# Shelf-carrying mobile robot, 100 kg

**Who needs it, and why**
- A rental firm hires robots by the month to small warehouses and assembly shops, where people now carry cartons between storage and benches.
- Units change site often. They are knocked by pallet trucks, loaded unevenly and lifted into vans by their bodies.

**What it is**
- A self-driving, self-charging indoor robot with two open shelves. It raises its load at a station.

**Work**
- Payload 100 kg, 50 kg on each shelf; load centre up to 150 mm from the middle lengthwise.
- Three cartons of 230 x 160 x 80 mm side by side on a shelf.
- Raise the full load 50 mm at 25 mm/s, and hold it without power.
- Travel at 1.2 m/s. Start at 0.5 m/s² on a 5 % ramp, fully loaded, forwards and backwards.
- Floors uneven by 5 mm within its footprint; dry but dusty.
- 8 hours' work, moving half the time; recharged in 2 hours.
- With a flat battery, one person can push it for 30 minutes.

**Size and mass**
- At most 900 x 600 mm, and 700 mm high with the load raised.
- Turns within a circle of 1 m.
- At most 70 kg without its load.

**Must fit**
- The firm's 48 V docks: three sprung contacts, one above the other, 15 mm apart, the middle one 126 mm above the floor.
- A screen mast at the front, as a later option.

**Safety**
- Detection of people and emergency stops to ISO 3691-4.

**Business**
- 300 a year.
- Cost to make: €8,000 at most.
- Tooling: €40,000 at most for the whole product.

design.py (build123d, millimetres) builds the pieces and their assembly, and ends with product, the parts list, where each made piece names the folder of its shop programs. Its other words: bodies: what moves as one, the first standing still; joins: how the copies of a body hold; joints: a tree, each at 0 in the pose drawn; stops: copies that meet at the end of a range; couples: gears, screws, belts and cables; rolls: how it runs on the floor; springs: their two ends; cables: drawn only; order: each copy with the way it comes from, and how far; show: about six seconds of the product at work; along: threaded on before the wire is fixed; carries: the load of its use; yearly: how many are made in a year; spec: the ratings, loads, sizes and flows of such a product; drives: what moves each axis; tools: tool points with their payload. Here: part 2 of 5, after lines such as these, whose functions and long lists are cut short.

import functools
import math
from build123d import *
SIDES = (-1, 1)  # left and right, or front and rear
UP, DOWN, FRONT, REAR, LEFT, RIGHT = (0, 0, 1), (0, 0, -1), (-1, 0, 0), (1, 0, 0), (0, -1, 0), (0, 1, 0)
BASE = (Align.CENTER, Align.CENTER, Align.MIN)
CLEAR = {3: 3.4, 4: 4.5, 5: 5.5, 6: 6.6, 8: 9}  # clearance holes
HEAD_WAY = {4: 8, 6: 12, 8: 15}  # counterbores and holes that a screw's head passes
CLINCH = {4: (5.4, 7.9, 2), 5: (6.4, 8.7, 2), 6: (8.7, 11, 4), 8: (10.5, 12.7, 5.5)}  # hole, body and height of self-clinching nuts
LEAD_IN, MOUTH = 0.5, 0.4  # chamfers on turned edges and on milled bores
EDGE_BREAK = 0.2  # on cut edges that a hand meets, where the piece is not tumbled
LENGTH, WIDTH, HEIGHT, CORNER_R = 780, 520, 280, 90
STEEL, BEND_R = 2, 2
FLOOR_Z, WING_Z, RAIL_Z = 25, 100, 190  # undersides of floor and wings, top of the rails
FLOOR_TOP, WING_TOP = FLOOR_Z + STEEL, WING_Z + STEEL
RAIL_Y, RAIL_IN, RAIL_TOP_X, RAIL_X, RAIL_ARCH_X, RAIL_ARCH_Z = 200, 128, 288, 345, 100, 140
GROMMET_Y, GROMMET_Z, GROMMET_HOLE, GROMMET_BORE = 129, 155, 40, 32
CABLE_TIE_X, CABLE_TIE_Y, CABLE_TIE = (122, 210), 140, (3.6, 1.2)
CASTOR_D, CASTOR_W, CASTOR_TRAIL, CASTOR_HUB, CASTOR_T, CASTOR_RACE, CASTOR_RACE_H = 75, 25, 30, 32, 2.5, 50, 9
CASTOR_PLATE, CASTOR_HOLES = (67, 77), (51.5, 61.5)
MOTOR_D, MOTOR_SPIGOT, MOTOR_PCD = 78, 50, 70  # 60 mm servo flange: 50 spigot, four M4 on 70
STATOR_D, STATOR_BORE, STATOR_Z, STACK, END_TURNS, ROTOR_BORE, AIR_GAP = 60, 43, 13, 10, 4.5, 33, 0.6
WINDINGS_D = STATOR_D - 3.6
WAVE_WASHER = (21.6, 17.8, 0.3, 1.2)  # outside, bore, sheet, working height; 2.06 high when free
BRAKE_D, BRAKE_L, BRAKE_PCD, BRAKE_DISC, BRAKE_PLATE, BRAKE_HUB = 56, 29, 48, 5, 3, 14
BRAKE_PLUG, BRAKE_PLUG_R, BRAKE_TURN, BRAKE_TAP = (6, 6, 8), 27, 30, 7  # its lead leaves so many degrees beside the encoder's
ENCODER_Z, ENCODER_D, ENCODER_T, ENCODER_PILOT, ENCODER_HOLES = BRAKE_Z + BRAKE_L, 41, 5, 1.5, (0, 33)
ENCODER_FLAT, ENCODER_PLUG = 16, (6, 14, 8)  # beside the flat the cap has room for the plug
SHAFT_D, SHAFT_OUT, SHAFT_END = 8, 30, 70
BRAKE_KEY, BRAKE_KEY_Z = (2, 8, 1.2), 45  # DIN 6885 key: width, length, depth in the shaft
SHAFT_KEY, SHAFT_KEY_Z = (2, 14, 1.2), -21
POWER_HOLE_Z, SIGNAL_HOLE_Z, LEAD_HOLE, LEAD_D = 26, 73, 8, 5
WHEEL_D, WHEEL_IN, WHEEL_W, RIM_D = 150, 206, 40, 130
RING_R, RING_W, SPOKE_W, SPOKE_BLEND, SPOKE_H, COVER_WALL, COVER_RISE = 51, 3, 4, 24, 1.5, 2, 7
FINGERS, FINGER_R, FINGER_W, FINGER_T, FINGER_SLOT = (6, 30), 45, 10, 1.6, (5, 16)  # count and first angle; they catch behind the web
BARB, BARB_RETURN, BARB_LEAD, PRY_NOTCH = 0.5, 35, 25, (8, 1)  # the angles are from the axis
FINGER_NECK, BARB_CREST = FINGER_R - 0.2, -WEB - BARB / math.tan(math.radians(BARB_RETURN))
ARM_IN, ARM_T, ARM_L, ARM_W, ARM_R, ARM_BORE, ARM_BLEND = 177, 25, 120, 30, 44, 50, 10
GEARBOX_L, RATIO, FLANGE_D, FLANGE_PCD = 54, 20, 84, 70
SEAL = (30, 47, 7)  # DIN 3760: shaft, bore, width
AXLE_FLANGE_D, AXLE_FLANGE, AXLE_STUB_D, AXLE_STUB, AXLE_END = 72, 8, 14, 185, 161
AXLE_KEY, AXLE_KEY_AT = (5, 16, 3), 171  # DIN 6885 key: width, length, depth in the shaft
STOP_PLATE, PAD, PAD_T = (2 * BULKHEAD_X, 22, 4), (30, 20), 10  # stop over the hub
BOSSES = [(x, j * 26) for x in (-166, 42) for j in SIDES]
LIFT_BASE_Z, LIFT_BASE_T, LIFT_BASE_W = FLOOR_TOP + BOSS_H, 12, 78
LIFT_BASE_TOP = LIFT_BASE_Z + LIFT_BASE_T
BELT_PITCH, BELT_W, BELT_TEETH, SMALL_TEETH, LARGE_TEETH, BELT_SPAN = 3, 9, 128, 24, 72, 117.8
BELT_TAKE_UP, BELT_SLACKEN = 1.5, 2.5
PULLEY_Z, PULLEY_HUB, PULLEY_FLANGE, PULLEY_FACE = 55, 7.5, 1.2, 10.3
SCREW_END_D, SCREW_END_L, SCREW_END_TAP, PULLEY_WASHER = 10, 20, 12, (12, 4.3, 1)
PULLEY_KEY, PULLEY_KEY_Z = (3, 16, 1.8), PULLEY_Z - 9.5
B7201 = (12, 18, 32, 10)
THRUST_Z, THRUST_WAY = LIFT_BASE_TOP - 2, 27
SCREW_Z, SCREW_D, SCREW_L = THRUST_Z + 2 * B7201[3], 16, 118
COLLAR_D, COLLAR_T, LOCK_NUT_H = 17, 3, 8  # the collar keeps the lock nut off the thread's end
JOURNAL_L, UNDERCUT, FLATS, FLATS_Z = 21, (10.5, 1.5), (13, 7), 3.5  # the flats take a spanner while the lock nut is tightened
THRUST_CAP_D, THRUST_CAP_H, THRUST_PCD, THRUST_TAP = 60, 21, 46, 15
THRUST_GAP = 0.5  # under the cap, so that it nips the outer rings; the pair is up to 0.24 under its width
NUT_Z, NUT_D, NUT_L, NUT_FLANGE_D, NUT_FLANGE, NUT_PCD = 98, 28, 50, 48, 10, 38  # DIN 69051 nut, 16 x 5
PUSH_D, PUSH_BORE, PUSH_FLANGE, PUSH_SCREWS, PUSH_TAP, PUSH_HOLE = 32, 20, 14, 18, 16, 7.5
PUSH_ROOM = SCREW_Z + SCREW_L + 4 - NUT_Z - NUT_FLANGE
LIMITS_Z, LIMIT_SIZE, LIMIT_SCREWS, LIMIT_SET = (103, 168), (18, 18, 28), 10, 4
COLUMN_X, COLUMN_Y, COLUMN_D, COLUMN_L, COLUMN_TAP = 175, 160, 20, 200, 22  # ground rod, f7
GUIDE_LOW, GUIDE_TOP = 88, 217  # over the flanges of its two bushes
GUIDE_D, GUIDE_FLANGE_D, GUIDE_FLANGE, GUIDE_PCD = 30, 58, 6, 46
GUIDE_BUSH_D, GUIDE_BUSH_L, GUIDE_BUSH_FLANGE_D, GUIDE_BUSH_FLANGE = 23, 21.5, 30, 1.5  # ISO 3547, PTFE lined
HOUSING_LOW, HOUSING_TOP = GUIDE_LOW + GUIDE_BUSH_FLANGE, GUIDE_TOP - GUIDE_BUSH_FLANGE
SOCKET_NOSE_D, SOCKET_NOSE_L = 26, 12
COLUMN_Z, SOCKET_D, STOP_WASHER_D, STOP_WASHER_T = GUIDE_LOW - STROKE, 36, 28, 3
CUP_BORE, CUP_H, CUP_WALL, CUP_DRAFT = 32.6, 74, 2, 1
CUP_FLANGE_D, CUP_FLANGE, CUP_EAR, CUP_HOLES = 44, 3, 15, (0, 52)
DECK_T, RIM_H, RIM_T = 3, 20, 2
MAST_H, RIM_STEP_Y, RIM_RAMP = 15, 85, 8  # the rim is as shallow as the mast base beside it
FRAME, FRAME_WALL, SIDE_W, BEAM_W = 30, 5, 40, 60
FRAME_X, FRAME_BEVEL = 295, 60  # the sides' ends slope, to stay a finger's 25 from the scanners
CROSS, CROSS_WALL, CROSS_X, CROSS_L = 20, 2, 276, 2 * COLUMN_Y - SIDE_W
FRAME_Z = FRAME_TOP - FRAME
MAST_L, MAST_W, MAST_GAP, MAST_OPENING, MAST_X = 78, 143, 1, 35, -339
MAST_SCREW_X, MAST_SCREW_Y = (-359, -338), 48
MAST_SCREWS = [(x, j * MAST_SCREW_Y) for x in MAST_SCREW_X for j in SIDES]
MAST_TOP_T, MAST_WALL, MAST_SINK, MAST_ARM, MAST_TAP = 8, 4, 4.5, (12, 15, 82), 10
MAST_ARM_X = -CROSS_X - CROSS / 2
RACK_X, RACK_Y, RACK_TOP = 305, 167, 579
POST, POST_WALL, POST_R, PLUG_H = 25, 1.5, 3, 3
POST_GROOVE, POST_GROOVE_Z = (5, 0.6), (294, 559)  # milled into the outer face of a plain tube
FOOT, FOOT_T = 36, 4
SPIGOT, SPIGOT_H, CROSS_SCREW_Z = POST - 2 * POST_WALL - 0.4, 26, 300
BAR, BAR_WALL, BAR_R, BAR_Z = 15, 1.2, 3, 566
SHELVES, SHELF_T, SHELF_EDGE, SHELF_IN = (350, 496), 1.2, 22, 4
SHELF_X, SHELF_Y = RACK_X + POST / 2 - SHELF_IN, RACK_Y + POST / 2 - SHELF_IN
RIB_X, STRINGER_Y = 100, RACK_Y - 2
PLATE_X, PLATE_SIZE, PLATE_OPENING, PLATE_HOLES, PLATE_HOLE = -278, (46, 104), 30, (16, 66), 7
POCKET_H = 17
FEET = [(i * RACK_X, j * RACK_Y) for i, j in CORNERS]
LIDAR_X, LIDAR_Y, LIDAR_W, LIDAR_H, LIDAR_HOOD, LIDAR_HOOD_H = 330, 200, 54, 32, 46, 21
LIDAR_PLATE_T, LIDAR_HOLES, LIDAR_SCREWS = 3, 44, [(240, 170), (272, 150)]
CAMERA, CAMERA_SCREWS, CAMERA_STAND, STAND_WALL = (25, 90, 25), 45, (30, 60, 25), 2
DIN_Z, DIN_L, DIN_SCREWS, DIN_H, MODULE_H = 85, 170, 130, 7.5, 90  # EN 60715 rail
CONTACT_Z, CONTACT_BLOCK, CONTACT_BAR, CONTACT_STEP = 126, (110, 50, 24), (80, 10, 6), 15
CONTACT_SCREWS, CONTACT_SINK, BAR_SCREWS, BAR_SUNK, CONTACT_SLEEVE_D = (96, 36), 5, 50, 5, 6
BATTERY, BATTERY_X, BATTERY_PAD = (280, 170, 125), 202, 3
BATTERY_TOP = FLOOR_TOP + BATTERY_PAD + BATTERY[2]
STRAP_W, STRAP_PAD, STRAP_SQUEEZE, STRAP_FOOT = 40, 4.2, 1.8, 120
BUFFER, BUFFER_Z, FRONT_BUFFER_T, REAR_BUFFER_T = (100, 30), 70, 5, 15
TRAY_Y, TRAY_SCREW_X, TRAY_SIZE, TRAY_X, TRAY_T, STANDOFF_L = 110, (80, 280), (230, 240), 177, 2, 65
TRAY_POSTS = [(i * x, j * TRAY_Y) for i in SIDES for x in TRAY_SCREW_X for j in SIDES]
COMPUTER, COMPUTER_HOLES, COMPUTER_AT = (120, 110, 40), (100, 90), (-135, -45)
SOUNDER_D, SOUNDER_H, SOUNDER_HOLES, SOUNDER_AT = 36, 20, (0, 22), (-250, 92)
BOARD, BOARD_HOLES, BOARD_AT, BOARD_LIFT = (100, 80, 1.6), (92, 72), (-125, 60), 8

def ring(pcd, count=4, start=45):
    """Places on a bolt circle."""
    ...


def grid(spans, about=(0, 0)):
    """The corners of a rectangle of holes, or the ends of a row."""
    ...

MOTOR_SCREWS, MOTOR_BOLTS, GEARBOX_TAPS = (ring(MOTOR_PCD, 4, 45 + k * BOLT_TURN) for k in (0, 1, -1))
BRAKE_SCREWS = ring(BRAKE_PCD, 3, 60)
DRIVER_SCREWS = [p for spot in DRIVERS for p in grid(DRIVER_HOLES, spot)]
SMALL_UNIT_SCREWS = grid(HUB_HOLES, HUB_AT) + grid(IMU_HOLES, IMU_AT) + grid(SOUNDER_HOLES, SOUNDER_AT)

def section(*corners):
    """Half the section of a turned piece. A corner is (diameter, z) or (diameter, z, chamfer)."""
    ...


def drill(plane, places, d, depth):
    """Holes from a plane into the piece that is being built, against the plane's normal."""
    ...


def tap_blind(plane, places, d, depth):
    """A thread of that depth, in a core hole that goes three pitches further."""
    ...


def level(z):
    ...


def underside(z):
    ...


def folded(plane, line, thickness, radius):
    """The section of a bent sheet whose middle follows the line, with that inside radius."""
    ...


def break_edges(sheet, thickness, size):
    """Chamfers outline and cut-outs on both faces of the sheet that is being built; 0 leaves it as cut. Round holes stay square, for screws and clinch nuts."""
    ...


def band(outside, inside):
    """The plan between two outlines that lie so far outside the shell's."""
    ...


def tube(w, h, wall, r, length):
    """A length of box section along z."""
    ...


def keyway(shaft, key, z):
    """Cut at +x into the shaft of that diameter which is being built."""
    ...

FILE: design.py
def snap_finger():
    """Hangs from the cover at +x. Its neck lies in the rim's slot; the barb's return face bears on the slot's inner edge, and draws the cover home."""
    tip = BARB_CREST - 2 * BARB / math.tan(math.radians(BARB_LEAD))
    root = BARB_CREST + (FINGER_R + BARB - FINGER_NECK) / math.tan(math.radians(BARB_RETURN))
    with BuildPart() as finger:
        with BuildSketch(Plane.XZ):
            Polygon((FINGER_R - FINGER_T, COVER_RISE), (FINGER_R - FINGER_T + 0.3, tip), (FINGER_R - BARB, tip), (FINGER_R + BARB, BARB_CREST),
                    (FINGER_NECK, root), (FINGER_NECK, 0), (FINGER_R + BARB, 0), (FINGER_R + BARB + 0.15, COVER_RISE), align=None)
        extrude(amount=FINGER_W, both=True)
        with BuildSketch(level(COVER_RISE)):
            with Locations((FINGER_R, 0)):
                Rectangle(FINGER_W, FINGER_W)
        extrude(amount=tip - COVER_RISE, taper=1, mode=Mode.INTERSECT)
    return finger.part


def make_wheel_cover():
    """From the wheel's outer face: a shallow cone, a ring and three spokes round sunk panels."""
    face, finger = COVER_RISE + COVER_WALL, snap_finger()
    with BuildPart() as cover:
        revolve(section((0, COVER_RISE), (2 * RING_R - 1, COVER_RISE), (RIM_D - 4, 0), (RIM_D, 0), (RIM_D - 0.1, 1.5), (2 * RING_R, face), (0, face)))
        with PolarLocations(0, *FINGERS):
            add(finger)
        fillet([e for e in cover.edges().filter_by(GeomType.LINE) if all(abs(v.Z - COVER_RISE) < 0.01 for v in e.vertices())], 0.5)
        with Locations((-RIM_D / 2, 0)):  # for a screwdriver's blade
            Box(PRY_NOTCH[0], *PRY_NOTCH, align=BASE, mode=Mode.SUBTRACT)
        with BuildSketch(level(face)) as spokes:
            with PolarLocations(0, 3):
                Rectangle(RING_R - 1, SPOKE_W, align=(Align.MIN, Align.CENTER))
            fillet([v for v in spokes.vertices() if math.hypot(v.X, v.Y) < SPOKE_W], SPOKE_BLEND)
        extrude(amount=SPOKE_H)
        revolve(section((2 * (RING_R - RING_W), face), (2 * RING_R, face), (2 * RING_R - 1, face + SPOKE_H), (2 * (RING_R - RING_W) + 1, face + SPOKE_H)))
        fillet([e for panel in cover.faces().filter_by(Plane.XY) if abs(panel.center().Z - face) < 0.01 for e in panel.edges()], 0.5)
    return cover.part


def make_bump_pad():
    return pad(PAD, PAD_T)


# ---------------------------------------------------------------- lift


def make_lift_base():
    """Carries the screw's bearings, and the motor in slots that tighten the belt."""
    front, rear = BOSSES[0][0] - 10, BOSSES[-1][0] + 9
    with BuildPart() as base:
        with BuildSketch():
            with Locations(((front + rear) / 2, 0)):
                RectangleRounded(rear - front, LIFT_BASE_W, 8)
            with Locations(((BELT_SLACKEN - BELT_TAKE_UP) / 2 - BELT_SPAN, 0)):
                SlotCenterToCenter(BELT_SLACKEN + BELT_TAKE_UP, MOTOR_SPIGOT + 0.1, mode=Mode.SUBTRACT)
                with Locations(*MOTOR_SCREWS):
                    SlotCenterToCenter(BELT_SLACKEN + BELT_TAKE_UP, 5, mode=Mode.SUBTRACT)
        extrude(amount=LIFT_BASE_T)
        drill(level(LIFT_BASE_T), [(0, 0)], THRUST_WAY, LIFT_BASE_T)
        drill(level(LIFT_BASE_T), [(0, 0)], B7201[2], LIFT_BASE_TOP - THRUST_Z)
        drill(level(LIFT_BASE_T), ring(THRUST_PCD), CLEAR[5], LIFT_BASE_T)
        drill(level(LIFT_BASE_T), BOSSES, CLEAR[6], LIFT_BASE_T)
    return base.part


def make_thrust_cap():
    """From the lift base's top. Screws from below draw it down on the outer rings; its foot stays clear."""
    seat, deep = B7201[2], SCREW_Z - LIFT_BASE_TOP
    with BuildPart() as cap:
        revolve(section((seat, THRUST_GAP, LEAD_IN), (THRUST_CAP_D, THRUST_GAP, LEAD_IN), (THRUST_CAP_D, THRUST_CAP_H, LEAD_IN), (seat - 6, THRUST_CAP_H),
                        (seat - 6, deep), (seat, deep)))
        tap_blind(underside(THRUST_GAP), ring(THRUST_PCD), 5, THRUST_TAP)
    return cap.part


def make_push_tube():
    """Stands on the ball nut's flange and bears the lift frame."""
    top, seat = FRAME_Z - NUT_Z - NUT_FLANGE, NUT_L - NUT_FLANGE + 2
    with BuildPart() as push:
        revolve(section((NUT_D + 0.04, 0, LEAD_IN), (NUT_FLANGE_D, 0, LEAD_IN), (NUT_FLANGE_D, PUSH_FLANGE, LEAD_IN), (PUSH_D, PUSH_FLANGE), (PUSH_D, top, LEAD_IN),
                        (0, top), (0, PUSH_ROOM), (PUSH_BORE, PUSH_ROOM), (PUSH_BORE, seat), (NUT_D + 0.04, seat)))
        drill(level(PUSH_FLANGE), ring(NUT_PCD), 5, PUSH_FLANGE)
        tap_blind(level(top), grid((PUSH_SCREWS, 0)), 6, PUSH_TAP)
    return push.part


def make_guide_housing():
    """A bush is pressed into each end of one reamed bore; it is held by the rail above and by the wing below."""
    length, flange = HOUSING_TOP - HOUSING_LOW, RAIL_Z - HOUSING_LOW
    with BuildPart() as housing:
        revolve(section((GUIDE_BUSH_D, 0, 1), (GUIDE_D, 0, LEAD_IN), (GUIDE_D, flange), (GUIDE_FLANGE_D, flange, LEAD_IN), (GUIDE_FLANGE_D, flange + GUIDE_FLANGE, LEAD_IN),
                        (GUIDE_D, flange + GUIDE_FLANGE), (GUIDE_D, length, LEAD_IN), (GUIDE_BUSH_D, length, 1)))
        drill(level(flange + GUIDE_FLANGE), ring(GUIDE_PCD), CLEAR[5], GUIDE_FLANGE)
    return housing.part


def make_column():
    with BuildPart() as column:
        revolve(section((0, 0), (COLUMN_D, 0, 1), (COLUMN_D, COLUMN_L, 1), (0, COLUMN_L)))
        for end in (level(COLUMN_L), underside(0)):
            tap_blind(end, [(0, 0)], 8, COLUMN_TAP)
    return column.part


def make_column_socket():
    """Its slim nose goes down through the slot cover to the deck's lower stop; the cone pushes a finger aside."""
    top, deep = FRAME_Z - GUIDE_TOP, COLUMN_Z + COLUMN_L - GUIDE_TOP
    with BuildPart() as socket:
        revolve(section((COLUMN_D + 0.04, 0, LEAD_IN), (SOCKET_NOSE_D, 0, LEAD_IN), (SOCKET_NOSE_D, SOCKET_NOSE_L), (SOCKET_D, top - 4), (SOCKET_D, top, LEAD_IN),
                        (CLEAR[8], top), (CLEAR[8], deep), (COLUMN_D + 0.04, deep)))
    return socket.part


def cup_width(z, out=0):
    """The cup's bore so far from its mouth, and so much wider on each side."""
    return CUP_BORE + 2 * (out - z * math.tan(math.radians(CUP_DRAFT)))


def make_column_cup():
    """From its seat under the wing. It shuts a column's lower end off from the floor's dirt, and breathes into the body past the guide housing."""
    floor = CUP_H - CUP_WALL
    with BuildPart() as cup:
        with BuildSketch() as flange:
            Circle(CUP_FLANGE_D / 2)
            SlotCenterToCenter(CUP_HOLES[1], CUP_EAR, rotation=90)
            fillet([v for v in flange.vertices() if abs(math.hypot(v.X, v.Y) - CUP_FLANGE_D / 2) < 0.01], 4)
        extrude(amount=CUP_FLANGE)
        revolve(section((0, 0), (cup_width(0, CUP_WALL), 0), (cup_width(CUP_H, CUP_WALL), CUP_H), (0, CUP_H)))
        fillet(cup.edges().group_by(Axis.Z)[-1], 1 + CUP_WALL)
        fillet(cup.faces().filter_by(Plane.XY).sort_by(Axis.Z)[1].inner_wires()[0].edges(), 1)
        revolve(section((0, 0), (CUP_BORE, 0), (cup_width(floor), floor), (0, floor)), mode=Mode.SUBTRACT)
        fillet(cup.faces().filter_by(Plane.XY).sort_by(Axis.Z)[-2].edges(), 1)
        drill(level(CUP_FLANGE), grid(CUP_HOLES), CLEAR[5], CUP_FLANGE)
    return cup.part


def make_stop_washer():
    with BuildPart() as washer:
        Cylinder(STOP_WASHER_D / 2, STOP_WASHER_T, align=BASE)
        drill(level(STOP_WASHER_T), [(0, 0)], CLEAR[8], STOP_WASHER_T)
    return washer.part


# ---------------------------------------------------------------- deck and rack


def make_frame_side():
    """Along z, with its top at +y and the outside at +x. The sloping ends lay the top wall open, where the foot screws' nuts are pressed in."""
    slope = FRAME / 2 * math.tan(math.radians(FRAME_BEVEL))
    with BuildPart() as side:
        add(Pos(0, 0, -FRAME_X - slope) * tube(SIDE_W, FRAME, FRAME_WALL, 0, 2 * (FRAME_X + slope)))
        with BuildSketch(Plane.YZ):
            Polygon((-FRAME / 2, slope - FRAME_X), (FRAME / 2, -slope - FRAME_X), (FRAME / 2, FRAME_X + slope), (-FRAME / 2, FRAME_X - slope), align=None)
        extrude(amount=SIDE_W, both=True, mode=Mode.INTERSECT)
        top = Plane((0, FRAME / 2, 0), (1, 0, 0), RIGHT)
        drill(top, grid((0, 2 * RACK_X), (RACK_Y - COLUMN_Y, 0)), CLINCH[8][0], FRAME_WALL)
        drill(top, grid((0, 2 * COLUMN_X)), HEAD_WAY[8], FRAME_WALL)  # way for the column's screw
        drill(top, grid((0, 2 * COLUMN_X)), CLEAR[8], FRAME)
    return side.part


def make_frame_beam():
    with BuildPart() as beam:
        add(Pos(0, 0, -CROSS_L / 2) * tube(BEAM_W, FRAME, FRAME_WALL, 0, CROSS_L))
        top = Plane((0, FRAME / 2, 0), (1, 0, 0), RIGHT)
        drill(top, grid((PUSH_SCREWS, 0)), HEAD_WAY[6], FRAME_WALL)  # way for the push tube's screws
        drill(top, grid((PUSH_SCREWS, 0)), PUSH_HOLE, FRAME)  # wide, so that the ball nut finds its own place
    return beam.part


def make_frame_end():
    return tube(CROSS, CROSS, CROSS_WALL, 0, CROSS_L)


def make_deck_rib():
    """Comes off with the deck, and leaves the frame open over the battery."""
    return tube(CROSS, CROSS, CROSS_WALL, 0, CROSS_L - 2)


def make_mast_arm():
    """Along z from the frame's front end, with its top at +y."""
    with BuildPart() as arm:
        Box(*MAST_ARM, align=BASE)
        tap_blind(Plane((0, MAST_ARM[1] / 2, 0), (1, 0, 0), RIGHT), [(0, x - MAST_ARM_X) for x in MAST_SCREW_X], 4, MAST_TAP)
    return arm.part


def make_deck_plate(edge_break=EDGE_BREAK):
    with BuildPart() as deck:
        with BuildSketch():
            RectangleRounded(LENGTH - 2 * RIM_T, WIDTH - 2 * RIM_T, CORNER_R - RIM_T)
            with Locations((-LENGTH / 2, 0)):  # the mast base fills this notch
                RectangleRounded(2 * (MAST_L + MAST_GAP), MAST_W + 2 * MAST_GAP, 4, mode=Mode.SUBTRACT)
            with Locations(*FEET):  # clamped between the feet and the frame
                Circle(CLEAR[8] / 2, mode=Mode.SUBTRACT)
        extrude(amount=DECK_T)
        break_edges(deck, DECK_T, edge_break)
    return deck.part


def make_deck_rim(edge_break=EDGE_BREAK):
    with BuildPart() as rim:
        extrude(band(0, -RIM_T), RIM_H)
        with Locations((-LENGTH / 2, 0)):
            Box(MAST_L, MAST_W + 2 * MAST_GAP, RIM_H, align=BASE, mode=Mode.SUBTRACT)
        with BuildSketch(Plane.YZ.offset(-LENGTH / 2)):
            Polygon((-RIM_STEP_Y - RIM_RAMP, 0), (RIM_STEP_Y + RIM_RAMP, 0), (RIM_STEP_Y, RIM_H - MAST_H), (-RIM_STEP_Y, RIM_H - MAST_H), align=None)
        extrude(amount=RIM_T, mode=Mode.SUBTRACT)
        break_edges(rim, RIM_T, edge_break)
    return rim.part


def mast_hollow():
    """Open to the rear, where the two arms come in."""
    with BuildSketch() as hollow:
        with Locations((MAST_WALL - LENGTH / 2, 0)):
            RectangleRounded(MAST_L + 10, MAST_W - 2 * MAST_WALL, 7, align=(Align.MIN, Align.CENTER))
    return hollow.sketch


def make_mast_base():
    """Rises with the deck; a screen mast can be bolted on it, with its cables through the opening."""
    with BuildPart() as base:
        with Locations(((MAST_L - LENGTH) / 2, 0)):
            Box(MAST_L, MAST_W, MAST_H, align=BASE)
        fillet(base.edges().filter_by(Axis.Z).group_by(Axis.X)[-1], 3)
        extrude(mast_hollow(), MAST_H - MAST_TOP_T, mode=Mode.SUBTRACT)
        with BuildSketch():
            with Locations((MAST_X, 0)):
                RectangleRounded(MAST_OPENING, MAST_OPENING, 3.5)  # round corners
        extrude(amount=MAST_H, mode=Mode.SUBTRACT)
        drill(level(MAST_H), MAST_SCREWS, CLEAR[4], MAST_H)
        drill(level(MAST_H), MAST_SCREWS, HEAD_WAY[4], MAST_SINK)
    return base.part


def make_rack_foot():
    """The post goes over its spigot, and is held by a cross screw at -y."""
    with BuildPart() as foot:
        with BuildSketch():
            RectangleRounded(FOOT, FOOT, 2)
        extrude(amount=FOOT_T)
        with BuildSketch(level(FOOT_T)):
            RectangleRounded(SPIGOT, SPIGOT, 3)
        extrude(amount=SPIGOT_H)
        chamfer(foot.edges().group_by(Axis.Z)[-1], 1)
        drill(level(FOOT_T + SPIGOT_H), [(0, 0)], CLEAR[8], FOOT_T + SPIGOT_H)
        drill(Plane.XZ.offset(SPIGOT / 2), [(0, CROSS_SCREW_Z - HEIGHT)], 4, SPIGOT / 2)
    return foot.part


def make_rack_post():
    with BuildPart() as post:
        add(tube(POST, POST, POST_WALL, POST_R, RACK_TOP - PLUG_H - HEIGHT - FOOT_T))
        drill(Plane.XZ.offset(POST / 2), [(0, CROSS_SCREW_Z - HEIGHT - FOOT_T)], CLEAR[4], POST_WALL)
        with BuildSketch(Plane.XZ.offset(-POST / 2)):
            with Locations((0, sum(POST_GROOVE_Z) / 2 - HEIGHT - FOOT_T)):
                SlotOverall(POST_GROOVE_Z[1] - POST_GROOVE_Z[0], POST_GROOVE[0], rotation=90)
        extrude(amount=POST_GROOVE[1], mode=Mode.SUBTRACT)
    return post.part


def make_end_rail():
    return tube(BAR, BAR, BAR_WALL, BAR_R, 2 * RACK_Y - POST)


def make_shelf_rib():
    return tube(BAR, BAR, BAR_WALL, BAR_R, 2 * STRINGER_Y - BAR)


def make_stringer():
    return tube(BAR, BAR, BAR_WALL, BAR_R, 2 * RACK_X - POST)


def mast_way():
    """The opening and the four holes for a mast's bracket."""
    with BuildSketch() as way:
        RectangleRounded(PLATE_OPENING, PLATE_OPENING, 1)
        with Locations(*grid(PLATE_HOLES)):
            Circle(PLATE_HOLE / 2)
    return way.sketch


def make_lower_shelf(edge_break=EDGE_BREAK):
    """Its top is z = 0; four edges are folded down between the posts."""
    with BuildPart() as shelf:
        for plane, out, half in ((Plane.YZ, SHELF_Y, RACK_X - POST / 2), (Plane.XZ, SHELF_X, RACK_Y - POST / 2)):
            edge, top = out - SHELF_T / 2, -SHELF_T / 2
            extrude(folded(plane, [(-edge, -SHELF_EDGE), (-edge, top), (edge, top), (edge, -SHELF_EDGE)], SHELF_T, SHELF_T), half, both=True)
        break_edges(shelf, SHELF_T, edge_break)
    return shelf.part


def make_upper_shelf(edge_break=EDGE_BREAK):
    with BuildPart() as shelf:
        add(make_lower_shelf(edge_break=0))
        extrude(Pos(PLATE_X, 0) * mast_way(), -SHELF_T, mode=Mode.SUBTRACT)
        break_edges(shelf, SHELF_T, edge_break)
    return shelf.part


def make_shelf_plate():
    with BuildPart() as plate:
        with BuildSketch():
            RectangleRounded(*PLATE_SIZE, 2)
        extrude(amount=SHELF_T)
        extrude(mast_way(), SHELF_T, mode=Mode.SUBTRACT)
    return plate.part


def make_shelf_pocket():
    """Stiffens the shelf under the plate, and closes the view through its opening."""
    side, floor = (PLATE_SIZE[0] - SHELF_T) / 2, SHELF_T / 2 - POCKET_H
    with BuildPart() as pocket:
        extrude(folded(Plane.XZ, [(-side, 0), (-side, floor), (side, floor), (side, 0)], SHELF_T, SHELF_T), PLATE_SIZE[1] / 2 + 20, both=True)
    return pocket.part


# ---------------------------------------------------------------- carriers of the electrics


def make_lidar_plate():
    """Drawn for the rear scanner, about that scanner's axis."""
    screws = [(x - LIDAR_X, y - LIDAR_Y) for x, y in LIDAR_SCREWS]
    reach = LIDAR_W / math.sqrt(2)
    with BuildPart() as plate:
        with BuildSketch() as outline:
            Polygon((reach, 0), (0, reach), (screws[0][0] - 14, screws[0][1] + 6), (screws[0][0] - 6, screws[1][1] - 10), (screws[1][0] + 14, screws[1][1] - 10), (0, -reach), align=None)
            fillet(outline.vertices(), 4)
            with Locations(*screws):
                Circle(CLEAR[5] / 2, mode=Mode.SUBTRACT)
            with Locations(*ring(LIDAR_HOLES * math.sqrt(2), 4, 0)):
                Circle(CLEAR[3] / 2, mode=Mode.SUBTRACT)
            Circle(10, mode=Mode.SUBTRACT)  # way for the plug
        extrude(amount=LIDAR_PLATE_T)
    return plate.part


def make_camera_stand():
    deep, length, high = CAMERA_STAND
    with BuildPart() as stand:
        add(Pos(0, 0, -length / 2) * tube(deep, high, STAND_WALL, 0, length))
        drill(Plane.YZ.offset(deep / 2), grid((0, CAMERA_SCREWS)), CLEAR[3], deep)
    return stand.part


def tray(end, holes):
    """A plate on four standoffs, in the robot's own x and y. holes: diameter and places."""
    with BuildPart() as plate:
        with BuildSketch():
            with Locations((end * TRAY_X, 0)):
                RectangleRounded(*TRAY_SIZE, 6)
            for d, places in [(CLEAR[5], [p for p in TRAY_POSTS if p[0] * end > 0]), *holes]:
                with Locations(*places):
                    Circle(d / 2, mode=Mode.SUBTRACT)
        extrude(amount=TRAY_T)
    return plate.part


def make_front_tray():
    return tray(-1, [(CLEAR[4], grid(COMPUTER_HOLES, COMPUTER_AT)), (CLEAR[3], SMALL_UNIT_SCREWS), (4.2, grid(BOARD_HOLES, BOARD_AT))])


def make_rear_tray():
    return tray(1, [(CLEAR[4], DRIVER_SCREWS)])


def make_battery_strap():
    leg, foot, top = BATTERY[1] / 2 + 2 + STEEL / 2, WING_TOP + STEEL / 2, BATTERY_TOP + STRAP_PAD + STEEL / 2
    with BuildPart() as strap:
        extrude(folded(Plane.YZ, [(-STRAP_FOOT, foot), (-leg, foot), (-leg, top), (leg, top), (leg, foot), (STRAP_FOOT, foot)], STEEL, BEND_R), STRAP_W / 2, both=True)
        drill(level(WING_TOP + STEEL), grid((0, 2 * TRAY_Y)), CLEAR[6], STEEL)
    return strap.part


def make_battery_pad():
    """A frame of rubber that keeps clear of the floor's lightening holes."""
    with BuildPart() as mat:
        with BuildSketch():
            RectangleRounded(*BATTERY[:2], 6)
            with GridLocations(130, 0, 2, 1):
                RectangleRounded(90, 110, 15, mode=Mode.SUBTRACT)
        extrude(amount=BATTERY_PAD)
    return mat.part


def pad(size, thickness):
    with BuildPart() as block:
        with BuildSketch():
            RectangleRounded(*size, 3)
        extrude(amount=thickness)
    return block.part


def make_strap_pad():
    return pad((STRAP_W, BATTERY[1] - 10), STRAP_PAD + STRAP_SQUEEZE)  # the strap squeezes it by 30 %


def make_front_buffer():
    return pad(BUFFER, FRONT_BUFFER_T)


def make_rear_buffer():
    return pad(BUFFER, REAR_BUFFER_T)


BARS = [(0, k * CONTACT_STEP) for k in (-1, 0, 1)]  # minus, dock sense, plus
TERMINALS = [(i * BAR_SCREWS / 2, v) for i, (_, v) in zip((1, -1, -1), BARS)]  # each clamps its lug on a brass sleeve
HOLDERS = [(-u, v) for u, v in TERMINALS]

def make_contact_block():
    """Insulator on the rear wall; the three bars lie sunk in its face, at +z."""
    deep = CONTACT_BLOCK[2]
    with BuildPart() as block:
        with BuildSketch():
            RectangleRounded(*CONTACT_BLOCK[:2], 4)
        extrude(amount=deep)
        with BuildSketch(level(deep)):
            with Locations(*BARS):
                SlotOverall(CONTACT_BAR[0] + 0.4, CONTACT_BAR[1] + 0.4)
        extrude(amount=-BAR_SUNK, mode=Mode.SUBTRACT)
        drill(level(deep), HOLDERS + grid(CONTACT_SCREWS), CLEAR[4], deep)
        drill(level(deep), TERMINALS, CONTACT_SLEEVE_D + 0.1, deep)
        drill(level(deep), grid(CONTACT_SCREWS), HEAD_WAY[4], CONTACT_SINK)
    return block.part


def make_contact_bar():
    with BuildPart() as bar:
        with BuildSketch():
            SlotOverall(*CONTACT_BAR[:2])
        extrude(amount=CONTACT_BAR[2])
        drill(level(CONTACT_BAR[2]), grid((BAR_SCREWS, 0)), 4, CONTACT_BAR[2])
    return bar.part


def make_control_board():
    with BuildPart() as board:
        with BuildSketch():
            Rectangle(*BOARD[:2])
            with Locations(*grid(BOARD_HOLES)):
                Circle(1.6, mode=Mode.SUBTRACT)
        extrude(amount=BOARD[2])
    return board.part


# ---------------------------------------------------------------- bought: fasteners and bearings

SCREWS = {  # standard, thread, length. Those of castors, suspension, drives, lift and rack are set with medium thread locker.
    "Castor screw": ("ISO4762", 6, 12), "Pivot screw": ("ISO4762", 6, 80), "Seat screw": ("ISO4762", 5, 16), "Pulley screw": ("ISO7380", 4, 8),
    "Gearbox screw": ("ISO4762", 5, 40), "Wheel screw": ("ISO7380", 6, 12), "Brake screw": ("ISO4762", 3, 35), "Encoder screw": ("ISO4762", 3, 8),
    "Motor screw": ("ISO4762", 4, 16), "Rod screw": ("ISO7380", 6, 12), "Module screw": ("ISO7380", 4, 8),
    "Drive motor bolt": ("ISO4762", 4, 50), "Lift motor bolt": ("ISO4762", 4, 20), "Lift base screw": ("ISO4762", 6, 25),
    "Thrust cap screw": ("ISO4762", 5, 25), "Ball nut screw": ("ISO4762", 5, 20), "Push tube screw": ("ISO4762", 6, 16),
    "Guide screw": ("ISO4762", 5, 12), "Column top screw": ("ISO4762", 8, 30), "Column foot screw": ("ISO7380", 8, 20),
    "Limit switch screw": ("ISO7380", 3, 8), "Lidar screw": ("ISO4762", 3, 8), "Lidar plate screw": ("ISO7380", 5, 10),
    "Camera screw": ("ISO4762", 3, 35), "Device rail screw": ("ISO7380", 5, 10), "Contact screw": ("ISO4762", 4, 25),
    "Contact block screw": ("ISO4762", 4, 25), "Tie screw": ("ISO7380", 5, 10), "Tray screw": ("ISO7380", 5, 10),
    "Driver screw": ("ISO7380", 4, 8), "Computer screw": ("ISO7380", 4, 8), "Small unit screw": ("ISO7380", 3, 8),
    "Board screw": ("ISO4762", 3, 8), "Cover screw": ("ISO7380", 4, 8), "Lid screw": ("ISO7380", 4, 8), "Hatch screw": ("ISO7380", 4, 8),
    "Mast screw": ("ISO4762", 4, 12), "Foot screw": ("ISO4762", 8, 45), "Cross screw": ("ISO7380", 4, 8),
}
HEADS = {  # diameter, height, key
    "ISO4762": {3: (5.5, 3, 2.5), 4: (7, 4, 3), 5: (8.5, 5, 4), 6: (10, 6, 5), 8: (13, 8, 6)},
    "ISO7380": {3: (5.7, 1.65, 2), 4: (7.6, 2.2, 2.5), 5: (9.5, 2.75, 3), 6: (10.5, 3.3, 4), 8: (14, 4.4, 5)},
}
CLINCH_NUTS = {"Castor nut": 6, "Pivot nut": 6, "Guide nut": 5, "Lidar plate nut": 5, "Tray nut": 5, "Strap nut": 5, "Tie nut": 5, "Device rail nut": 5,
               "Contact block nut": 4, "Hatch nut": 4, "Shell nut": 5, "Cover nut": 4, "Lid nut": 4, "Foot nut": 8, "Cup nut": 5}


def key_socket(plane, across, depth):
    with BuildSketch(plane) as socket:
        RegularPolygon(across / 2, 6, major_radius=False)
    extrude(socket.sketch, -depth, mode=Mode.SUBTRACT)


@functools.cache
def screw(name):
    standard, d, length = SCREWS[name]
    head, high, key = HEADS[standard][d]
    crown = [(head, high), (0, high)] if standard == "ISO4762" else [(head, 0.15 * high), (0.85 * head, 0.6 * high), (0.55 * head, high), (0, high)]
    with BuildPart() as bolt:
        revolve(section((0, -length), (d, -length), (d, 0), (head, 0), *crown))
        key_socket(level(high), key, 0.55 * high)
    return bolt.part


@functools.cache
def clinch_nut(name):
    d = CLINCH_NUTS[name]
    shank, body, high = CLINCH[d]
    with BuildPart() as nut:
        revolve(section((d, -0.9), (shank, -0.9), (shank, 0), (body, 0), (body, high), (d, high)))
    return nut.part


def sleeve(outside, bore, length):
    with BuildPart() as plain:
        revolve(section((bore, 0), (outside, 0), (outside, length), (bore, length)))
    return plain.part


def raceway(bearing, play=0):
    """The corners of the deep groove in which the balls hold both rings together. The angular contact bearings have none"""
    d, wide = bearing[1] + play, bearing[3]
    return [] if bearing == B7201 else [(d, 0.3 * wide), (d - 0.12 * wide, 0.4 * wide), (d - 0.12 * wide, 0.6 * wide), (d, 0.7 * wide)]


def inner_ring(bearing):
    bore, inner, _, wide = bearing
    with BuildPart() as race:
        revolve(section((bore, 0), (inner, 0), *raceway(bearing), (inner, wide), (bore, wide)))
    return race.part


def outer_ring(bearing):
    bore, inner, outside, wide = bearing
    land = outside - 0.3 * (outside - bore)
    with BuildPart() as outer:  # with its balls and seals
        revolve(section((inner + 0.1, 0.3), (land, 0.3), (land, 0), (outside, 0), (outside, wide), (land, wide), (land, wide - 0.3), (inner + 0.1, wide - 0.3),
                        *raceway(bearing, 0.1)[::-1]))
    return outer.part


def circlip(groove, thick, back):
    with BuildPart() as clip:
        with BuildSketch():
            with Locations((0, 0.2 * back)):
                Circle(groove / 2 + 0.8 * back)
            with Locations(*[(i * 3.6, -groove / 2 - 0.8) for i in SIDES]):
                Circle(2.2)
                Circle(0.8, mode=Mode.SUBTRACT)
            Circle(groove / 2, mode=Mode.SUBTRACT)
            Rectangle(2.6, groove, align=(Align.CENTER, Align.MAX), mode=Mode.SUBTRACT)
        extrude(amount=thick)
    return clip.part


def make_wave_washer():
    outside, bore, sheet, high = WAVE_WASHER
    wave, turns = (high - sheet) / 2, [math.radians(10 * k) for k in range(36)]
    rims = [Edge.make_spline([(d / 2 * math.cos(a), d / 2 * math.sin(a), wave + wave * math.cos(3 * a)) for a in turns], periodic=True) for d in (bore, outside)]
    with BuildPart() as washer:
        extrude(Face.make_surface_from_curves(*rims), amount=sheet, dir=UP)
    return washer.part


def make_flange_bolt():
    """DIN 6921 M5 x 10: its flange covers a wide hole."""
    with BuildPart() as bolt:
        revolve(section((0, -10), (5, -10), (5, 0), (11.8, 0), (11.8, 1), (8, 1.8), (0, 1.8)))
        with BuildSketch(level(1)):
            RegularPolygon(4, 6, major_radius=False)
        extrude(amount=4.4)
    return bolt.part


def key_top(shaft, key):
    """How far a square key's back lies from the axis."""
    return shaft / 2 - key[2] + key[0]


def parallel_key(width, length, _depth):
    """Lies along z, and rises along x from its seat."""
    with BuildPart() as key:
        with BuildSketch(Plane.YZ):
            SlotOverall(length, width, rotation=90)
        extrude(amount=width)
    return key.part


def flanged_bush(shaft, outside, length, flange_d, flange):
    """From its flange's seat."""
    with BuildPart() as bush:
        revolve(section((shaft + 0.04, flange - length), (outside, flange - length), (outside, 0), (flange_d, 0), (flange_d, flange), (shaft + 0.04, flange)))
    return bush.part


def make_shaft_seal():
    shaft, bore, wide = SEAL
    with BuildPart() as seal:  # its open side faces the bearings at -z
        revolve(section((bore, 0), (bore, wide), (shaft + 1, wide), (shaft, wide - 1), (shaft + 2, wide - 2.5), (shaft, 1.5), (shaft + 4, 1), (shaft + 5, wide - 2), (bore - 4, wide - 2), (bore - 4, 0)))
    return seal.part


def make_tray_standoff():
    with BuildPart() as standoff:
        with BuildSketch():
            RegularPolygon(4, 6, major_radius=False)
        extrude(amount=STANDOFF_L)
        Cylinder(2.5, 7, align=(Align.CENTER, Align.CENTER, Align.MAX))
        drill(level(STANDOFF_L), [(0, 0)], 5, 12)
    return standoff.part


def make_post_plug():
    inside = POST - 2 * POST_WALL + 0.06  # its gripping ribs as they sit in the tube
    with BuildPart() as plug:
        with BuildSketch():
            RectangleRounded(POST, POST, POST_R)
        extrude(amount=PLUG_H)
        fillet(plug.edges().group_by(Axis.Z)[-1], 1.5)
        with BuildSketch():
            RectangleRounded(inside, inside, POST_R - POST_WALL)
            RectangleRounded(inside - 4, inside - 4, 1, mode=Mode.SUBTRACT)
        extrude(amount=-13)
    return plug.part


def make_grommet():
    with BuildPart() as grommet:
        lip = GROMMET_HOLE + 4
        revolve(section((GROMMET_BORE, -2, 1), (lip, -2, 1.2), (lip, 0), (GROMMET_HOLE, 0), (GROMMET_HOLE, STEEL), (lip, STEEL), (lip, STEEL + 2, 1.2), (GROMMET_BORE, STEEL + 2, 1)))
    return grommet.part


def make_lead_sleeve():
    """Bonded round a motor's lead and into its hole; from the motor's outside."""
    with BuildPart() as boot:
        revolve(section((LEAD_D, -2), (LEAD_HOLE - 0.05, -2), (LEAD_HOLE - 0.05, 0), (LEAD_HOLE + 2, 0), (LEAD_HOLE + 2, 1.5), (LEAD_D + 1.5, 5), (LEAD_D, 5)))
    return boot.part


def make_cable_tie():
    """Hangs the right wing's cables from the rail's flange."""
    wide, thick = CABLE_TIE
    top, low, inner = RAIL_Z + thick / 2, GROMMET_Z - 14, GROMMET_Y - 8
    corners = [(CABLE_TIE_Y, low), (CABLE_TIE_Y, top), (RAIL_IN - 1, top), (inner, GROMMET_Z + 8), (inner, low)]
    with BuildPart() as tie:
        with BuildSketch(Plane.YZ):
            middle = Polygon(*corners, align=None, mode=Mode.PRIVATE)
            offset(middle, thick / 2, mode=Mode.ADD)
            offset(middle, -thick / 2, mode=Mode.SUBTRACT)
        extrude(amount=wide / 2, both=True)
        with Locations((0, GROMMET_Y, low)):
            Box(6.2, 6.4, 4.6, align=(Align.CENTER, Align.CENTER, Align.MAX))
    return tie.part


LUG_W, LUG_T, LUG_L, LUG_TUBE, LUG_CRIMP = 8, 1.6, 14, 4.2, 7


def make_ring_terminal():
    """The wire leaves along x."""
    with BuildPart() as lug:
        with BuildSketch():
            Circle(LUG_W / 2)
            Rectangle(LUG_W / 2 + 0.1, LUG_W, align=(Align.MIN, Align.CENTER))
            Circle(2.15, mode=Mode.SUBTRACT)
        extrude(amount=LUG_T)
        for x, wide, high, r in ((LUG_W / 2, LUG_W, LUG_T, 0.3), (LUG_L - LUG_CRIMP, LUG_TUBE, LUG_TUBE, 2.08)):
            with BuildSketch(Plane.YZ.offset(x)):
                with Locations((0, high / 2)):
                    RectangleRounded(wide, high, r)
        loft()
        with Locations(Plane((LUG_L - LUG_CRIMP, 0, LUG_TUBE / 2), z_dir=REAR)):
            add(sleeve(LUG_TUBE, 2.6, LUG_CRIMP))
    return lug.part


# ---------------------------------------------------------------- bought: running gear

CASTOR_CROWN = -CASTOR_T - CASTOR_RACE_H
CASTOR_AXLE = Plane((CASTOR_TRAIL, 0, CASTOR_D / 2 - WING_Z), (1, 0, 0), RIGHT)


def make_castor_plate():
    with BuildPart() as plate:
        with BuildSketch():
            RectangleRounded(*CASTOR_PLATE, 6)
            with Locations(*grid(CASTOR_HOLES)):
                Circle(CLEAR[6] / 2, mode=Mode.SUBTRACT)
        extrude(amount=-CASTOR_T)
        under = CASTOR_CROWN - CASTOR_T - 0.2  # upper ball race, and the king pin riveted under the fork
        revolve(section((0, -CASTOR_T), (36, -CASTOR_T), (46, -CASTOR_T - 4.3), (10, -CASTOR_T - 4.3), (10, under), (15, under), (10, under - 2.4), (0, under - 2.4)))
    return plate.part


def make_castor_fork():
    with BuildPart() as fork:
        leg, crown = CASTOR_HUB / 2 + CASTOR_T / 2, CASTOR_CROWN - CASTOR_T / 2
        extrude(folded(Plane.YZ, [(-leg, -WING_Z), (-leg, crown), (leg, crown), (leg, -WING_Z)], CASTOR_T, 1.5 * CASTOR_T), CASTOR_D, both=True)
        with BuildSketch(Plane.XZ):
            x, z = CASTOR_TRAIL, CASTOR_AXLE.origin.Z
            Polygon((-CASTOR_RACE / 2, 0), (-CASTOR_RACE / 2, CASTOR_CROWN - 9), (x - 8, z - 10), (x + 11, z - 10), (x + 11, z), (CASTOR_RACE / 2, CASTOR_CROWN - 9), (CASTOR_RACE / 2, 0), align=None)
        extrude(amount=CASTOR_D, both=True, mode=Mode.INTERSECT)
        revolve(section((0, CASTOR_CROWN), (CASTOR_RACE, CASTOR_CROWN), (46, CASTOR_CROWN + 4.6), (0, CASTOR_CROWN + 4.6)))  # lower ball race
        drill(level(0), [(0, 0)], 10.2, 20)
        with Locations(CASTOR_AXLE):  # axle bolt
            Cylinder(4, CASTOR_HUB + 2 * CASTOR_T)
            with Locations(*[(0, 0, j * (leg + CASTOR_T / 2 + 2.5)) for j in SIDES]):
                Cylinder(7, 5)
    return fork.part


def make_castor_wheel():
    hub, tread = CASTOR_HUB / 2 - 0.2, CASTOR_W / 2
    half = [(8.2, hub), (18, hub), (18, 5), (50, 5), (50, tread), (CASTOR_D, tread)]
    with BuildPart() as wheel:
        revolve(section(*half, *[(d, -z) for d, z in half[::-1]]))
        fillet([e for e in wheel.edges().filter_by(GeomType.CIRCLE) if e.radius > CASTOR_D / 2 - 1], 4)
    return wheel.part


def make_stator_stack():
    with BuildPart() as stack:
        add(sleeve(STATOR_D, STATOR_BORE, STACK))
        with PolarLocations(STATOR_BORE / 2, 18):
            Box(2.4, 1.2, STACK, align=BASE, mode=Mode.SUBTRACT)
    return stack.part


def make_stator_windings():
    with BuildPart() as windings:
        for low in (-END_TURNS, STACK):
            revolve(section((STATOR_BORE + 2.6, low, 0.8), (WINDINGS_D, low, 0.8), (WINDINGS_D, low + END_TURNS, 0.8), (STATOR_BORE + 2.6, low + END_TURNS, 0.8)))
    return windings.part


def make_hall_board():
    with BuildPart() as board:
        add(sleeve(STATOR_D - 5, STATOR_BORE + 1, 1.2))
        Box(STATOR_D, STATOR_D, 4, align=(Align.MAX, Align.CENTER, Align.CENTER), mode=Mode.SUBTRACT)
    return board.part


def make_rotor_magnets():
    outside = STATOR_BORE - 2 * AIR_GAP
    with BuildPart() as rotor:
        add(sleeve(outside, ROTOR_BORE, STACK + 4))
        with PolarLocations(outside / 2, 20):
            Box(4, 0.5, STACK + 4, align=BASE, mode=Mode.SUBTRACT)
    return rotor.part


def make_brake_body():
    low = BRAKE_DISC + BRAKE_PLATE + 0.15
    with BuildPart() as body:
        revolve(section((BRAKE_HUB + 1, low), (BRAKE_D, low), (BRAKE_D, BRAKE_L, LEAD_IN), (BRAKE_HUB + 1, BRAKE_L)))
        with Locations(*BRAKE_SCREWS):  # spacer sleeves
            Cylinder(2.75, low, align=BASE)
        drill(level(BRAKE_L), BRAKE_SCREWS, 3.2, BRAKE_L)
        drill(level(BRAKE_L), grid(ENCODER_HOLES), 3, BRAKE_TAP)
        with Locations(Rot(0, 0, BRAKE_TURN) * Pos(BRAKE_PLUG_R, 0, BRAKE_L)):
            Box(*BRAKE_PLUG, align=(Align.MAX, Align.CENTER, Align.MIN))
    return body.part


def make_brake_armature():
    with BuildPart() as armature:
        add(Pos(0, 0, BRAKE_DISC) * sleeve(BRAKE_D - 1, BRAKE_HUB + 1, BRAKE_PLATE))
        drill(level(BRAKE_DISC + BRAKE_PLATE), BRAKE_SCREWS, 5.9, BRAKE_PLATE)
    return armature.part


def make_brake_disc():
    with BuildPart() as disc:
        revolve(section((SHAFT_D, 0), (40.5, 0), (40.5, BRAKE_DISC), (BRAKE_HUB, BRAKE_DISC), (BRAKE_HUB, 10), (SHAFT_D, 10)))
        Box(SHAFT_D / 2 + 1, BRAKE_KEY[0], 10, align=(Align.MIN, Align.CENTER, Align.MIN), mode=Mode.SUBTRACT)
    return disc.part


def make_encoder():
    """Its pilot stands in the brake's bore; it lies inside the heads of the brake's screws."""
    pilot = BRAKE_HUB + 0.95
    with BuildPart() as encoder:
        revolve(section((10, -ENCODER_PILOT), (pilot, -ENCODER_PILOT, 0.3), (pilot, 0), (ENCODER_D, 0), (ENCODER_D, ENCODER_T), (24, ENCODER_T), (24, ENCODER_T + 2),
                        (0, ENCODER_T + 2), (0, ENCODER_T - 0.5), (10, ENCODER_T - 0.5)))
        with Locations((ENCODER_FLAT, 0)):
            Box(ENCODER_D, ENCODER_D, ENCODER_T, align=(Align.MIN, Align.CENTER, Align.MIN), mode=Mode.SUBTRACT)
            Box(*ENCODER_PLUG, align=(Align.MIN, Align.CENTER, Align.MIN))
        drill(level(ENCODER_T), grid(ENCODER_HOLES), 3.2, ENCODER_T)
    return encoder.part


def make_encoder_magnet():
    with BuildPart() as magnet:
        Cylinder(3, 2.5, align=BASE)
    return magnet.part


def make_gearbox_housing():
    """From the motor's face; the ring gear is its wall."""
    with BuildPart() as housing:
        revolve(section((MOTOR_SPIGOT, 0, LEAD_IN), (MOTOR_D, 0), (MOTOR_D, 10), (58, 10), (58, GEARBOX_L - 6), (FLANGE_D, GEARBOX_L - 6), (FLANGE_D, GEARBOX_L),
                        (ARM_BORE - 0.03, GEARBOX_L), (ARM_BORE - 0.03, GEARBOX_L + 3, LEAD_IN), (30.1, GEARBOX_L + 3), (30.1, 46), (48, 46), (48, 14), (22.1, 14), (22.1, 3), (MOTOR_SPIGOT, 3)))
        drill(level(10), GEARBOX_TAPS, 4, 10)
        drill(level(10), ring(FLANGE_PCD + 2, 4, 0), 13, 10)  # way for the driver
        drill(level(GEARBOX_L), ring(FLANGE_PCD, 4, 0), CLEAR[5], 6)
    return housing.part


def make_gearbox_input():
    with BuildPart() as sun:
        revolve(section((0, 31.5), (0, 6), (22, 6), (22, 14.1), (26, 14.1), (26, 17), (14, 17), (14, 31.5)))
        with BuildSketch(level(6)):
            Circle(SHAFT_D / 2)
            Rectangle(key_top(SHAFT_D, SHAFT_KEY) + 0.2, SHAFT_KEY[0], align=(Align.MIN, Align.CENTER))
        extrude(amount=SHAFT_OUT - 5.5, mode=Mode.SUBTRACT)
    return sun.part


def make_gearbox_output():
    """The planet carrier, with a keyed bore for the axle."""
    top, floor = GEARBOX_L + 3, AXLE_END - (ARM_IN - GEARBOX_L) - 2
    with BuildPart() as carrier:
        revolve(section((0, 32), (15, 32), (15, 18), (47, 18), (47, 45.9), (30, 45.9), (30, top), (AXLE_STUB_D, top, LEAD_IN), (AXLE_STUB_D, floor), (0, floor)))
        with Locations((0, 0, floor)):
            Box(AXLE_STUB_D / 2 + 2.3, AXLE_KEY[0], top, align=(Align.MIN, Align.CENTER, Align.MIN), mode=Mode.SUBTRACT)
    return carrier.part


def make_ball_screw():
    """From the shoulder over its bearings. The journal runs on into the collar, and the lock nut's thread ends in an undercut."""
    end, step, (neck, wide) = PULLEY_Z - SCREW_Z - SCREW_END_L, PULLEY_Z - SCREW_Z, UNDERCUT
    with BuildPart() as spindle:
        revolve(section((0, end), (SCREW_END_D, end, LEAD_IN), (SCREW_END_D, step), (B7201[0], step), (B7201[0], -JOURNAL_L - wide), (neck, -JOURNAL_L - wide),
                        (neck, -JOURNAL_L), (B7201[0], -JOURNAL_L, 0.3), (B7201[0], 0), (SCREW_D, 0), (SCREW_D, SCREW_L, 1), (0, SCREW_L)))
        with Locations((0, 0, FLATS_Z)):
            with GridLocations(FLATS[0] + SCREW_D, 0, 2, 1):
                Box(SCREW_D, SCREW_D, FLATS[1], align=BASE, mode=Mode.SUBTRACT)
        keyway(SCREW_END_D, PULLEY_KEY, PULLEY_KEY_Z - SCREW_Z)
        tap_blind(underside(end), [(0, 0)], 4, SCREW_END_TAP)
    return spindle.part


def make_ball_nut():
    with BuildPart() as nut:
        revolve(section((SCREW_D, 0), (NUT_FLANGE_D, 0), (NUT_FLANGE_D, NUT_FLANGE), (NUT_D, NUT_FLANGE), (NUT_D, NUT_L, LEAD_IN), (SCREW_D, NUT_L)))
        drill(level(NUT_FLANGE), ring(NUT_PCD), CLEAR[5], NUT_FLANGE)
    return nut.part


def make_bearing_nut():
    with BuildPart() as nut:
        revolve(section((B7201[0], 0), (22, 0, LEAD_IN), (22, 7), (COLLAR_D, 7), (COLLAR_D, LOCK_NUT_H), (B7201[0], LOCK_NUT_H)))
        with PolarLocations(11, 4):
            Box(3, 3, 7, align=BASE, mode=Mode.SUBTRACT)
    return nut.part


def pitch_radius(teeth):
    return teeth * BELT_PITCH / (2 * math.pi)


PULLEY_SIZES = {SMALL_TEETH: (SHAFT_D, 20, 26, 4, SHAFT_KEY), LARGE_TEETH: (SCREW_END_D, 33, 73, 5, PULLEY_KEY)}  # bore, hub, flanges, set screw, key
BELT_LAND, BELT_BACK, BELT_TOOTH = 0.38, 0.8, 1.1


def pulley(teeth):
    """HTD 3M, from the hub's end."""
    bore, hub, flange, set_screw, key = PULLEY_SIZES[teeth]
    tip, low = 2 * (pitch_radius(teeth) - BELT_LAND), PULLEY_HUB + PULLEY_FLANGE
    high = low + PULLEY_FACE
    with BuildPart() as wheel:
        revolve(section((bore, 0), (hub, 0), (hub, PULLEY_HUB), (flange, PULLEY_HUB), (flange, low), (tip, low), (tip, high), (flange, high),
                        (flange, high + PULLEY_FLANGE), (bore, high + PULLEY_FLANGE)))
        with Locations((0, 0, low)):
            with PolarLocations(tip / 2, teeth):
                Box(2.56, 2, PULLEY_FACE, align=BASE, mode=Mode.SUBTRACT)
        Box(key_top(bore, key) + 0.2, key[0], high + PULLEY_FLANGE, align=(Align.MIN, Align.CENTER, Align.MIN), mode=Mode.SUBTRACT)
        drill(Plane.YZ.offset(hub / 2), [(0, PULLEY_HUB / 2)], set_screw, hub / 2)
    return wheel.part


def set_screw_ends(teeth):
    """Its tip bears on the key."""
    bore, hub, _, _, key = PULLEY_SIZES[teeth]
    return [(r, 0, PULLEY_HUB / 2) for r in (key_top(bore, key), hub / 2 - 0.2)]


def pulley_set_screw(teeth):
    (tip, head), d = set_screw_ends(teeth), PULLEY_SIZES[teeth][3]
    with BuildPart() as grub:
        with BuildSketch(Plane(tip, z_dir=REAR)):
            Circle(d / 2)
        extrude(amount=head[0] - tip[0])
        key_socket(Plane(head, z_dir=REAR), d / 2, 2)
    return grub.part


def make_belt():
    """Round the large pulley at the origin and the small one at -x."""
    large, small = pitch_radius(LARGE_TEETH), pitch_radius(SMALL_TEETH)
    leave = math.pi / 2 + math.asin((large - small) / BELT_SPAN)
    run = BELT_SPAN * math.sin(leave)

    def spot(s, out):
        """So far along the pitch line from the large pulley's far side, and so far outside it."""
        turn = s / large if s < large * leave else leave + max(s - large * leave - run, 0) / small
        on = min(max((s - large * leave) / run, 0), 1)
        r = large + (small - large) * on + out
        return r * math.cos(turn) - BELT_SPAN * on, r * math.sin(turn)

    tooth = ((-0.9, -BELT_LAND), (-0.5, -BELT_LAND - BELT_TOOTH), (0.5, -BELT_LAND - BELT_TOOTH), (0.9, -BELT_LAND))
    half = [spot(k * BELT_PITCH + u, out) for k in range(BELT_TEETH // 2 + 1) for u, out in tooth][2:-2]
    a, b = spot(large * leave, BELT_BACK), spot(large * leave + run, BELT_BACK)
    with BuildPart() as belt:
        with BuildSketch():
            with BuildLine():
                ThreePointArc((a[0], -a[1]), (large + BELT_BACK, 0), a)
                Line(a, b)
                ThreePointArc(b, (-BELT_SPAN - small - BELT_BACK, 0), (b[0], -b[1]))
                Line((b[0], -b[1]), (a[0], -a[1]))
            make_face()
            Polygon(*half, *[(x, -y) for x, y in half[::-1]], align=None, mode=Mode.SUBTRACT)
        extrude(amount=BELT_W / 2, both=True)
    return belt.part


# ---------------------------------------------------------------- bought: sensors and electrics

PLUG_OUT = 6  # how far a unit's plugs stand out


def unit(size, holes, thread, fins=0, plugs=()):
    """A cased unit with tapped holes underneath, grooved into fins on top, with a row of plugs at the ends named."""
    with BuildPart() as case:
        with BuildSketch():
            RectangleRounded(*size[:2], 3)
        extrude(amount=size[2])
        if fins:
            with Locations((0, 0, size[2])):
                with GridLocations(0, (size[1] - 8) / fins, 1, fins):
                    Box(size[0], 4, 10, mode=Mode.SUBTRACT)
        for end in plugs:
            with Locations((end * (size[0] + PLUG_OUT) / 2, 0, 2)):
                Box(PLUG_OUT, size[1] - 8, size[2] - 8, align=BASE)
        drill(underside(0), grid(holes), thread, 8)
    return case.part


def make_sounder():
    with BuildPart() as sounder:
        revolve(section((0, 0), (SOUNDER_D, 0), (SOUNDER_D, SOUNDER_H, 2), (8, SOUNDER_H), (8, SOUNDER_H - 5), (0, SOUNDER_H - 5)))
        drill(underside(0), grid(SOUNDER_HOLES), 3, 8)
    return sounder.part


def make_lidar_base():
    with BuildPart() as base:
        with BuildSketch():
            RectangleRounded(LIDAR_W, LIDAR_W, 3, rotation=45)
        extrude(amount=LIDAR_H)
        chamfer(base.edges().group_by(Axis.Z)[-1], 0.8)
        drill(underside(0), ring(LIDAR_HOLES * math.sqrt(2), 4, 0), 3, 7)
    return base.part


def make_lidar_hood():
    with BuildPart() as hood:
        revolve(section((0, 0), (LIDAR_HOOD, 0), (LIDAR_HOOD, 8), (LIDAR_HOOD - 2, 9), (LIDAR_HOOD - 5, LIDAR_HOOD_H, 2), (0, LIDAR_HOOD_H)))
    return hood.part


def make_camera():
    """From its back; it looks along z."""
    deep, wide, high = CAMERA
    with BuildPart() as camera:
        with BuildSketch():
            SlotOverall(wide, high)
        extrude(amount=deep)
        drill(level(deep), [(x, 0) for x in (-30, -10, 20, 32)], 9, 1)  # lenses and projector
        drill(underside(0), grid((CAMERA_SCREWS, 0)), 3, 5)
    return camera.part


def make_limit_switch():
    with BuildPart() as switch:
        Box(*LIMIT_SIZE, align=BASE)
        drill(underside(0), grid((LIMIT_SCREWS, 0)), 3, 8)
    return switch.part


def make_battery():
    with BuildPart() as battery:
        with BuildSketch():
            RectangleRounded(*BATTERY[:2], 6)
        extrude(amount=BATTERY[2])
        with Locations(*[(i * 70, 0, BATTERY[2]) for i in SIDES]):  # grips
            Box(24, 90, 30, mode=Mode.SUBTRACT)
        with Locations((BATTERY[0] / 2 - 24, 0, BATTERY[2])):  # plug for power and charging
            Box(36, 100, PLUG_OUT, align=BASE)
    return battery.part


def make_device_rail():
    """Along x, open towards z."""
    hat = [(-17.5, DIN_H - 0.5), (-13, DIN_H - 0.5), (-13, 0.5), (13, 0.5), (13, DIN_H - 0.5), (17.5, DIN_H - 0.5)]
    with BuildPart() as rail:
        extrude(folded(Plane.YZ, hat, 1, 0.8), DIN_L / 2, both=True)
        drill(level(1), grid((DIN_SCREWS, 0)), 6.2, 1)
    return rail.part


def module(wide, deep):
    """A device whose foot clips over both lips of the rail."""
    half = [(17.55, DIN_H), (17.55, DIN_H - 1.05), (17, DIN_H - 1.05), (18, DIN_H - 3), (MODULE_H / 2, DIN_H - 3), (MODULE_H / 2, DIN_H + deep)]
    with BuildPart() as device:
        with BuildSketch(Plane.YZ):
            Polygon(*half, *[(-y, z) for y, z in half[::-1]], align=None)
        extrude(amount=wide / 2, both=True)
    return device.part


STOP_COLLAR, STOP_COLLAR_H, STOP_HEAD, STOP_HEAD_H, STOP_RISE = 29.5, 11, 30, 19, 39
STOP_NECK, STOP_DEEP, STOP_WIRE, STOP_BLOCK = 13, 47, 39, (38, 10)


def make_stop_body():
    with BuildPart() as body:
        revolve(section((0, -STOP_NECK), (22, -STOP_NECK), (22, 0), (STOP_COLLAR, 0), (STOP_COLLAR, STOP_COLLAR_H, 0.7), (18.3, STOP_COLLAR_H), (18.3, 5), (0, 5)))
    return body.part


def make_stop_head():
    under = STOP_RISE - STOP_HEAD_H
    with BuildPart() as head:
        revolve(section((0, STOP_COLLAR_H - 0.8), (18, STOP_COLLAR_H - 0.8), (18, under), (STOP_HEAD, under, 1), (STOP_HEAD, STOP_RISE), (0, STOP_RISE)))
        fillet(head.edges().group_by(Axis.Z)[-1], STOP_HEAD_H / 2)
        with Locations((0, 0, STOP_RISE)):  # a key releases it, so that no finger need go down the well
            Box(6, 1.2, STOP_HEAD_H, mode=Mode.SUBTRACT)
    return head.part


def make_switch_knob():
    with BuildPart() as knob:
        revolve(section((0, STOP_COLLAR_H - 1), (18, STOP_COLLAR_H - 1), (18, STOP_COLLAR_H + 1), (STOP_COLLAR, STOP_COLLAR_H + 1), (STOP_COLLAR, STOP_COLLAR_H + 6), (0, STOP_COLLAR_H + 6)))
        with BuildSketch(level(STOP_COLLAR_H + 6)):
            SlotOverall(STOP_HEAD - 2, 9)
        extrude(amount=STOP_RISE - STOP_COLLAR_H - 6)
    return knob.part
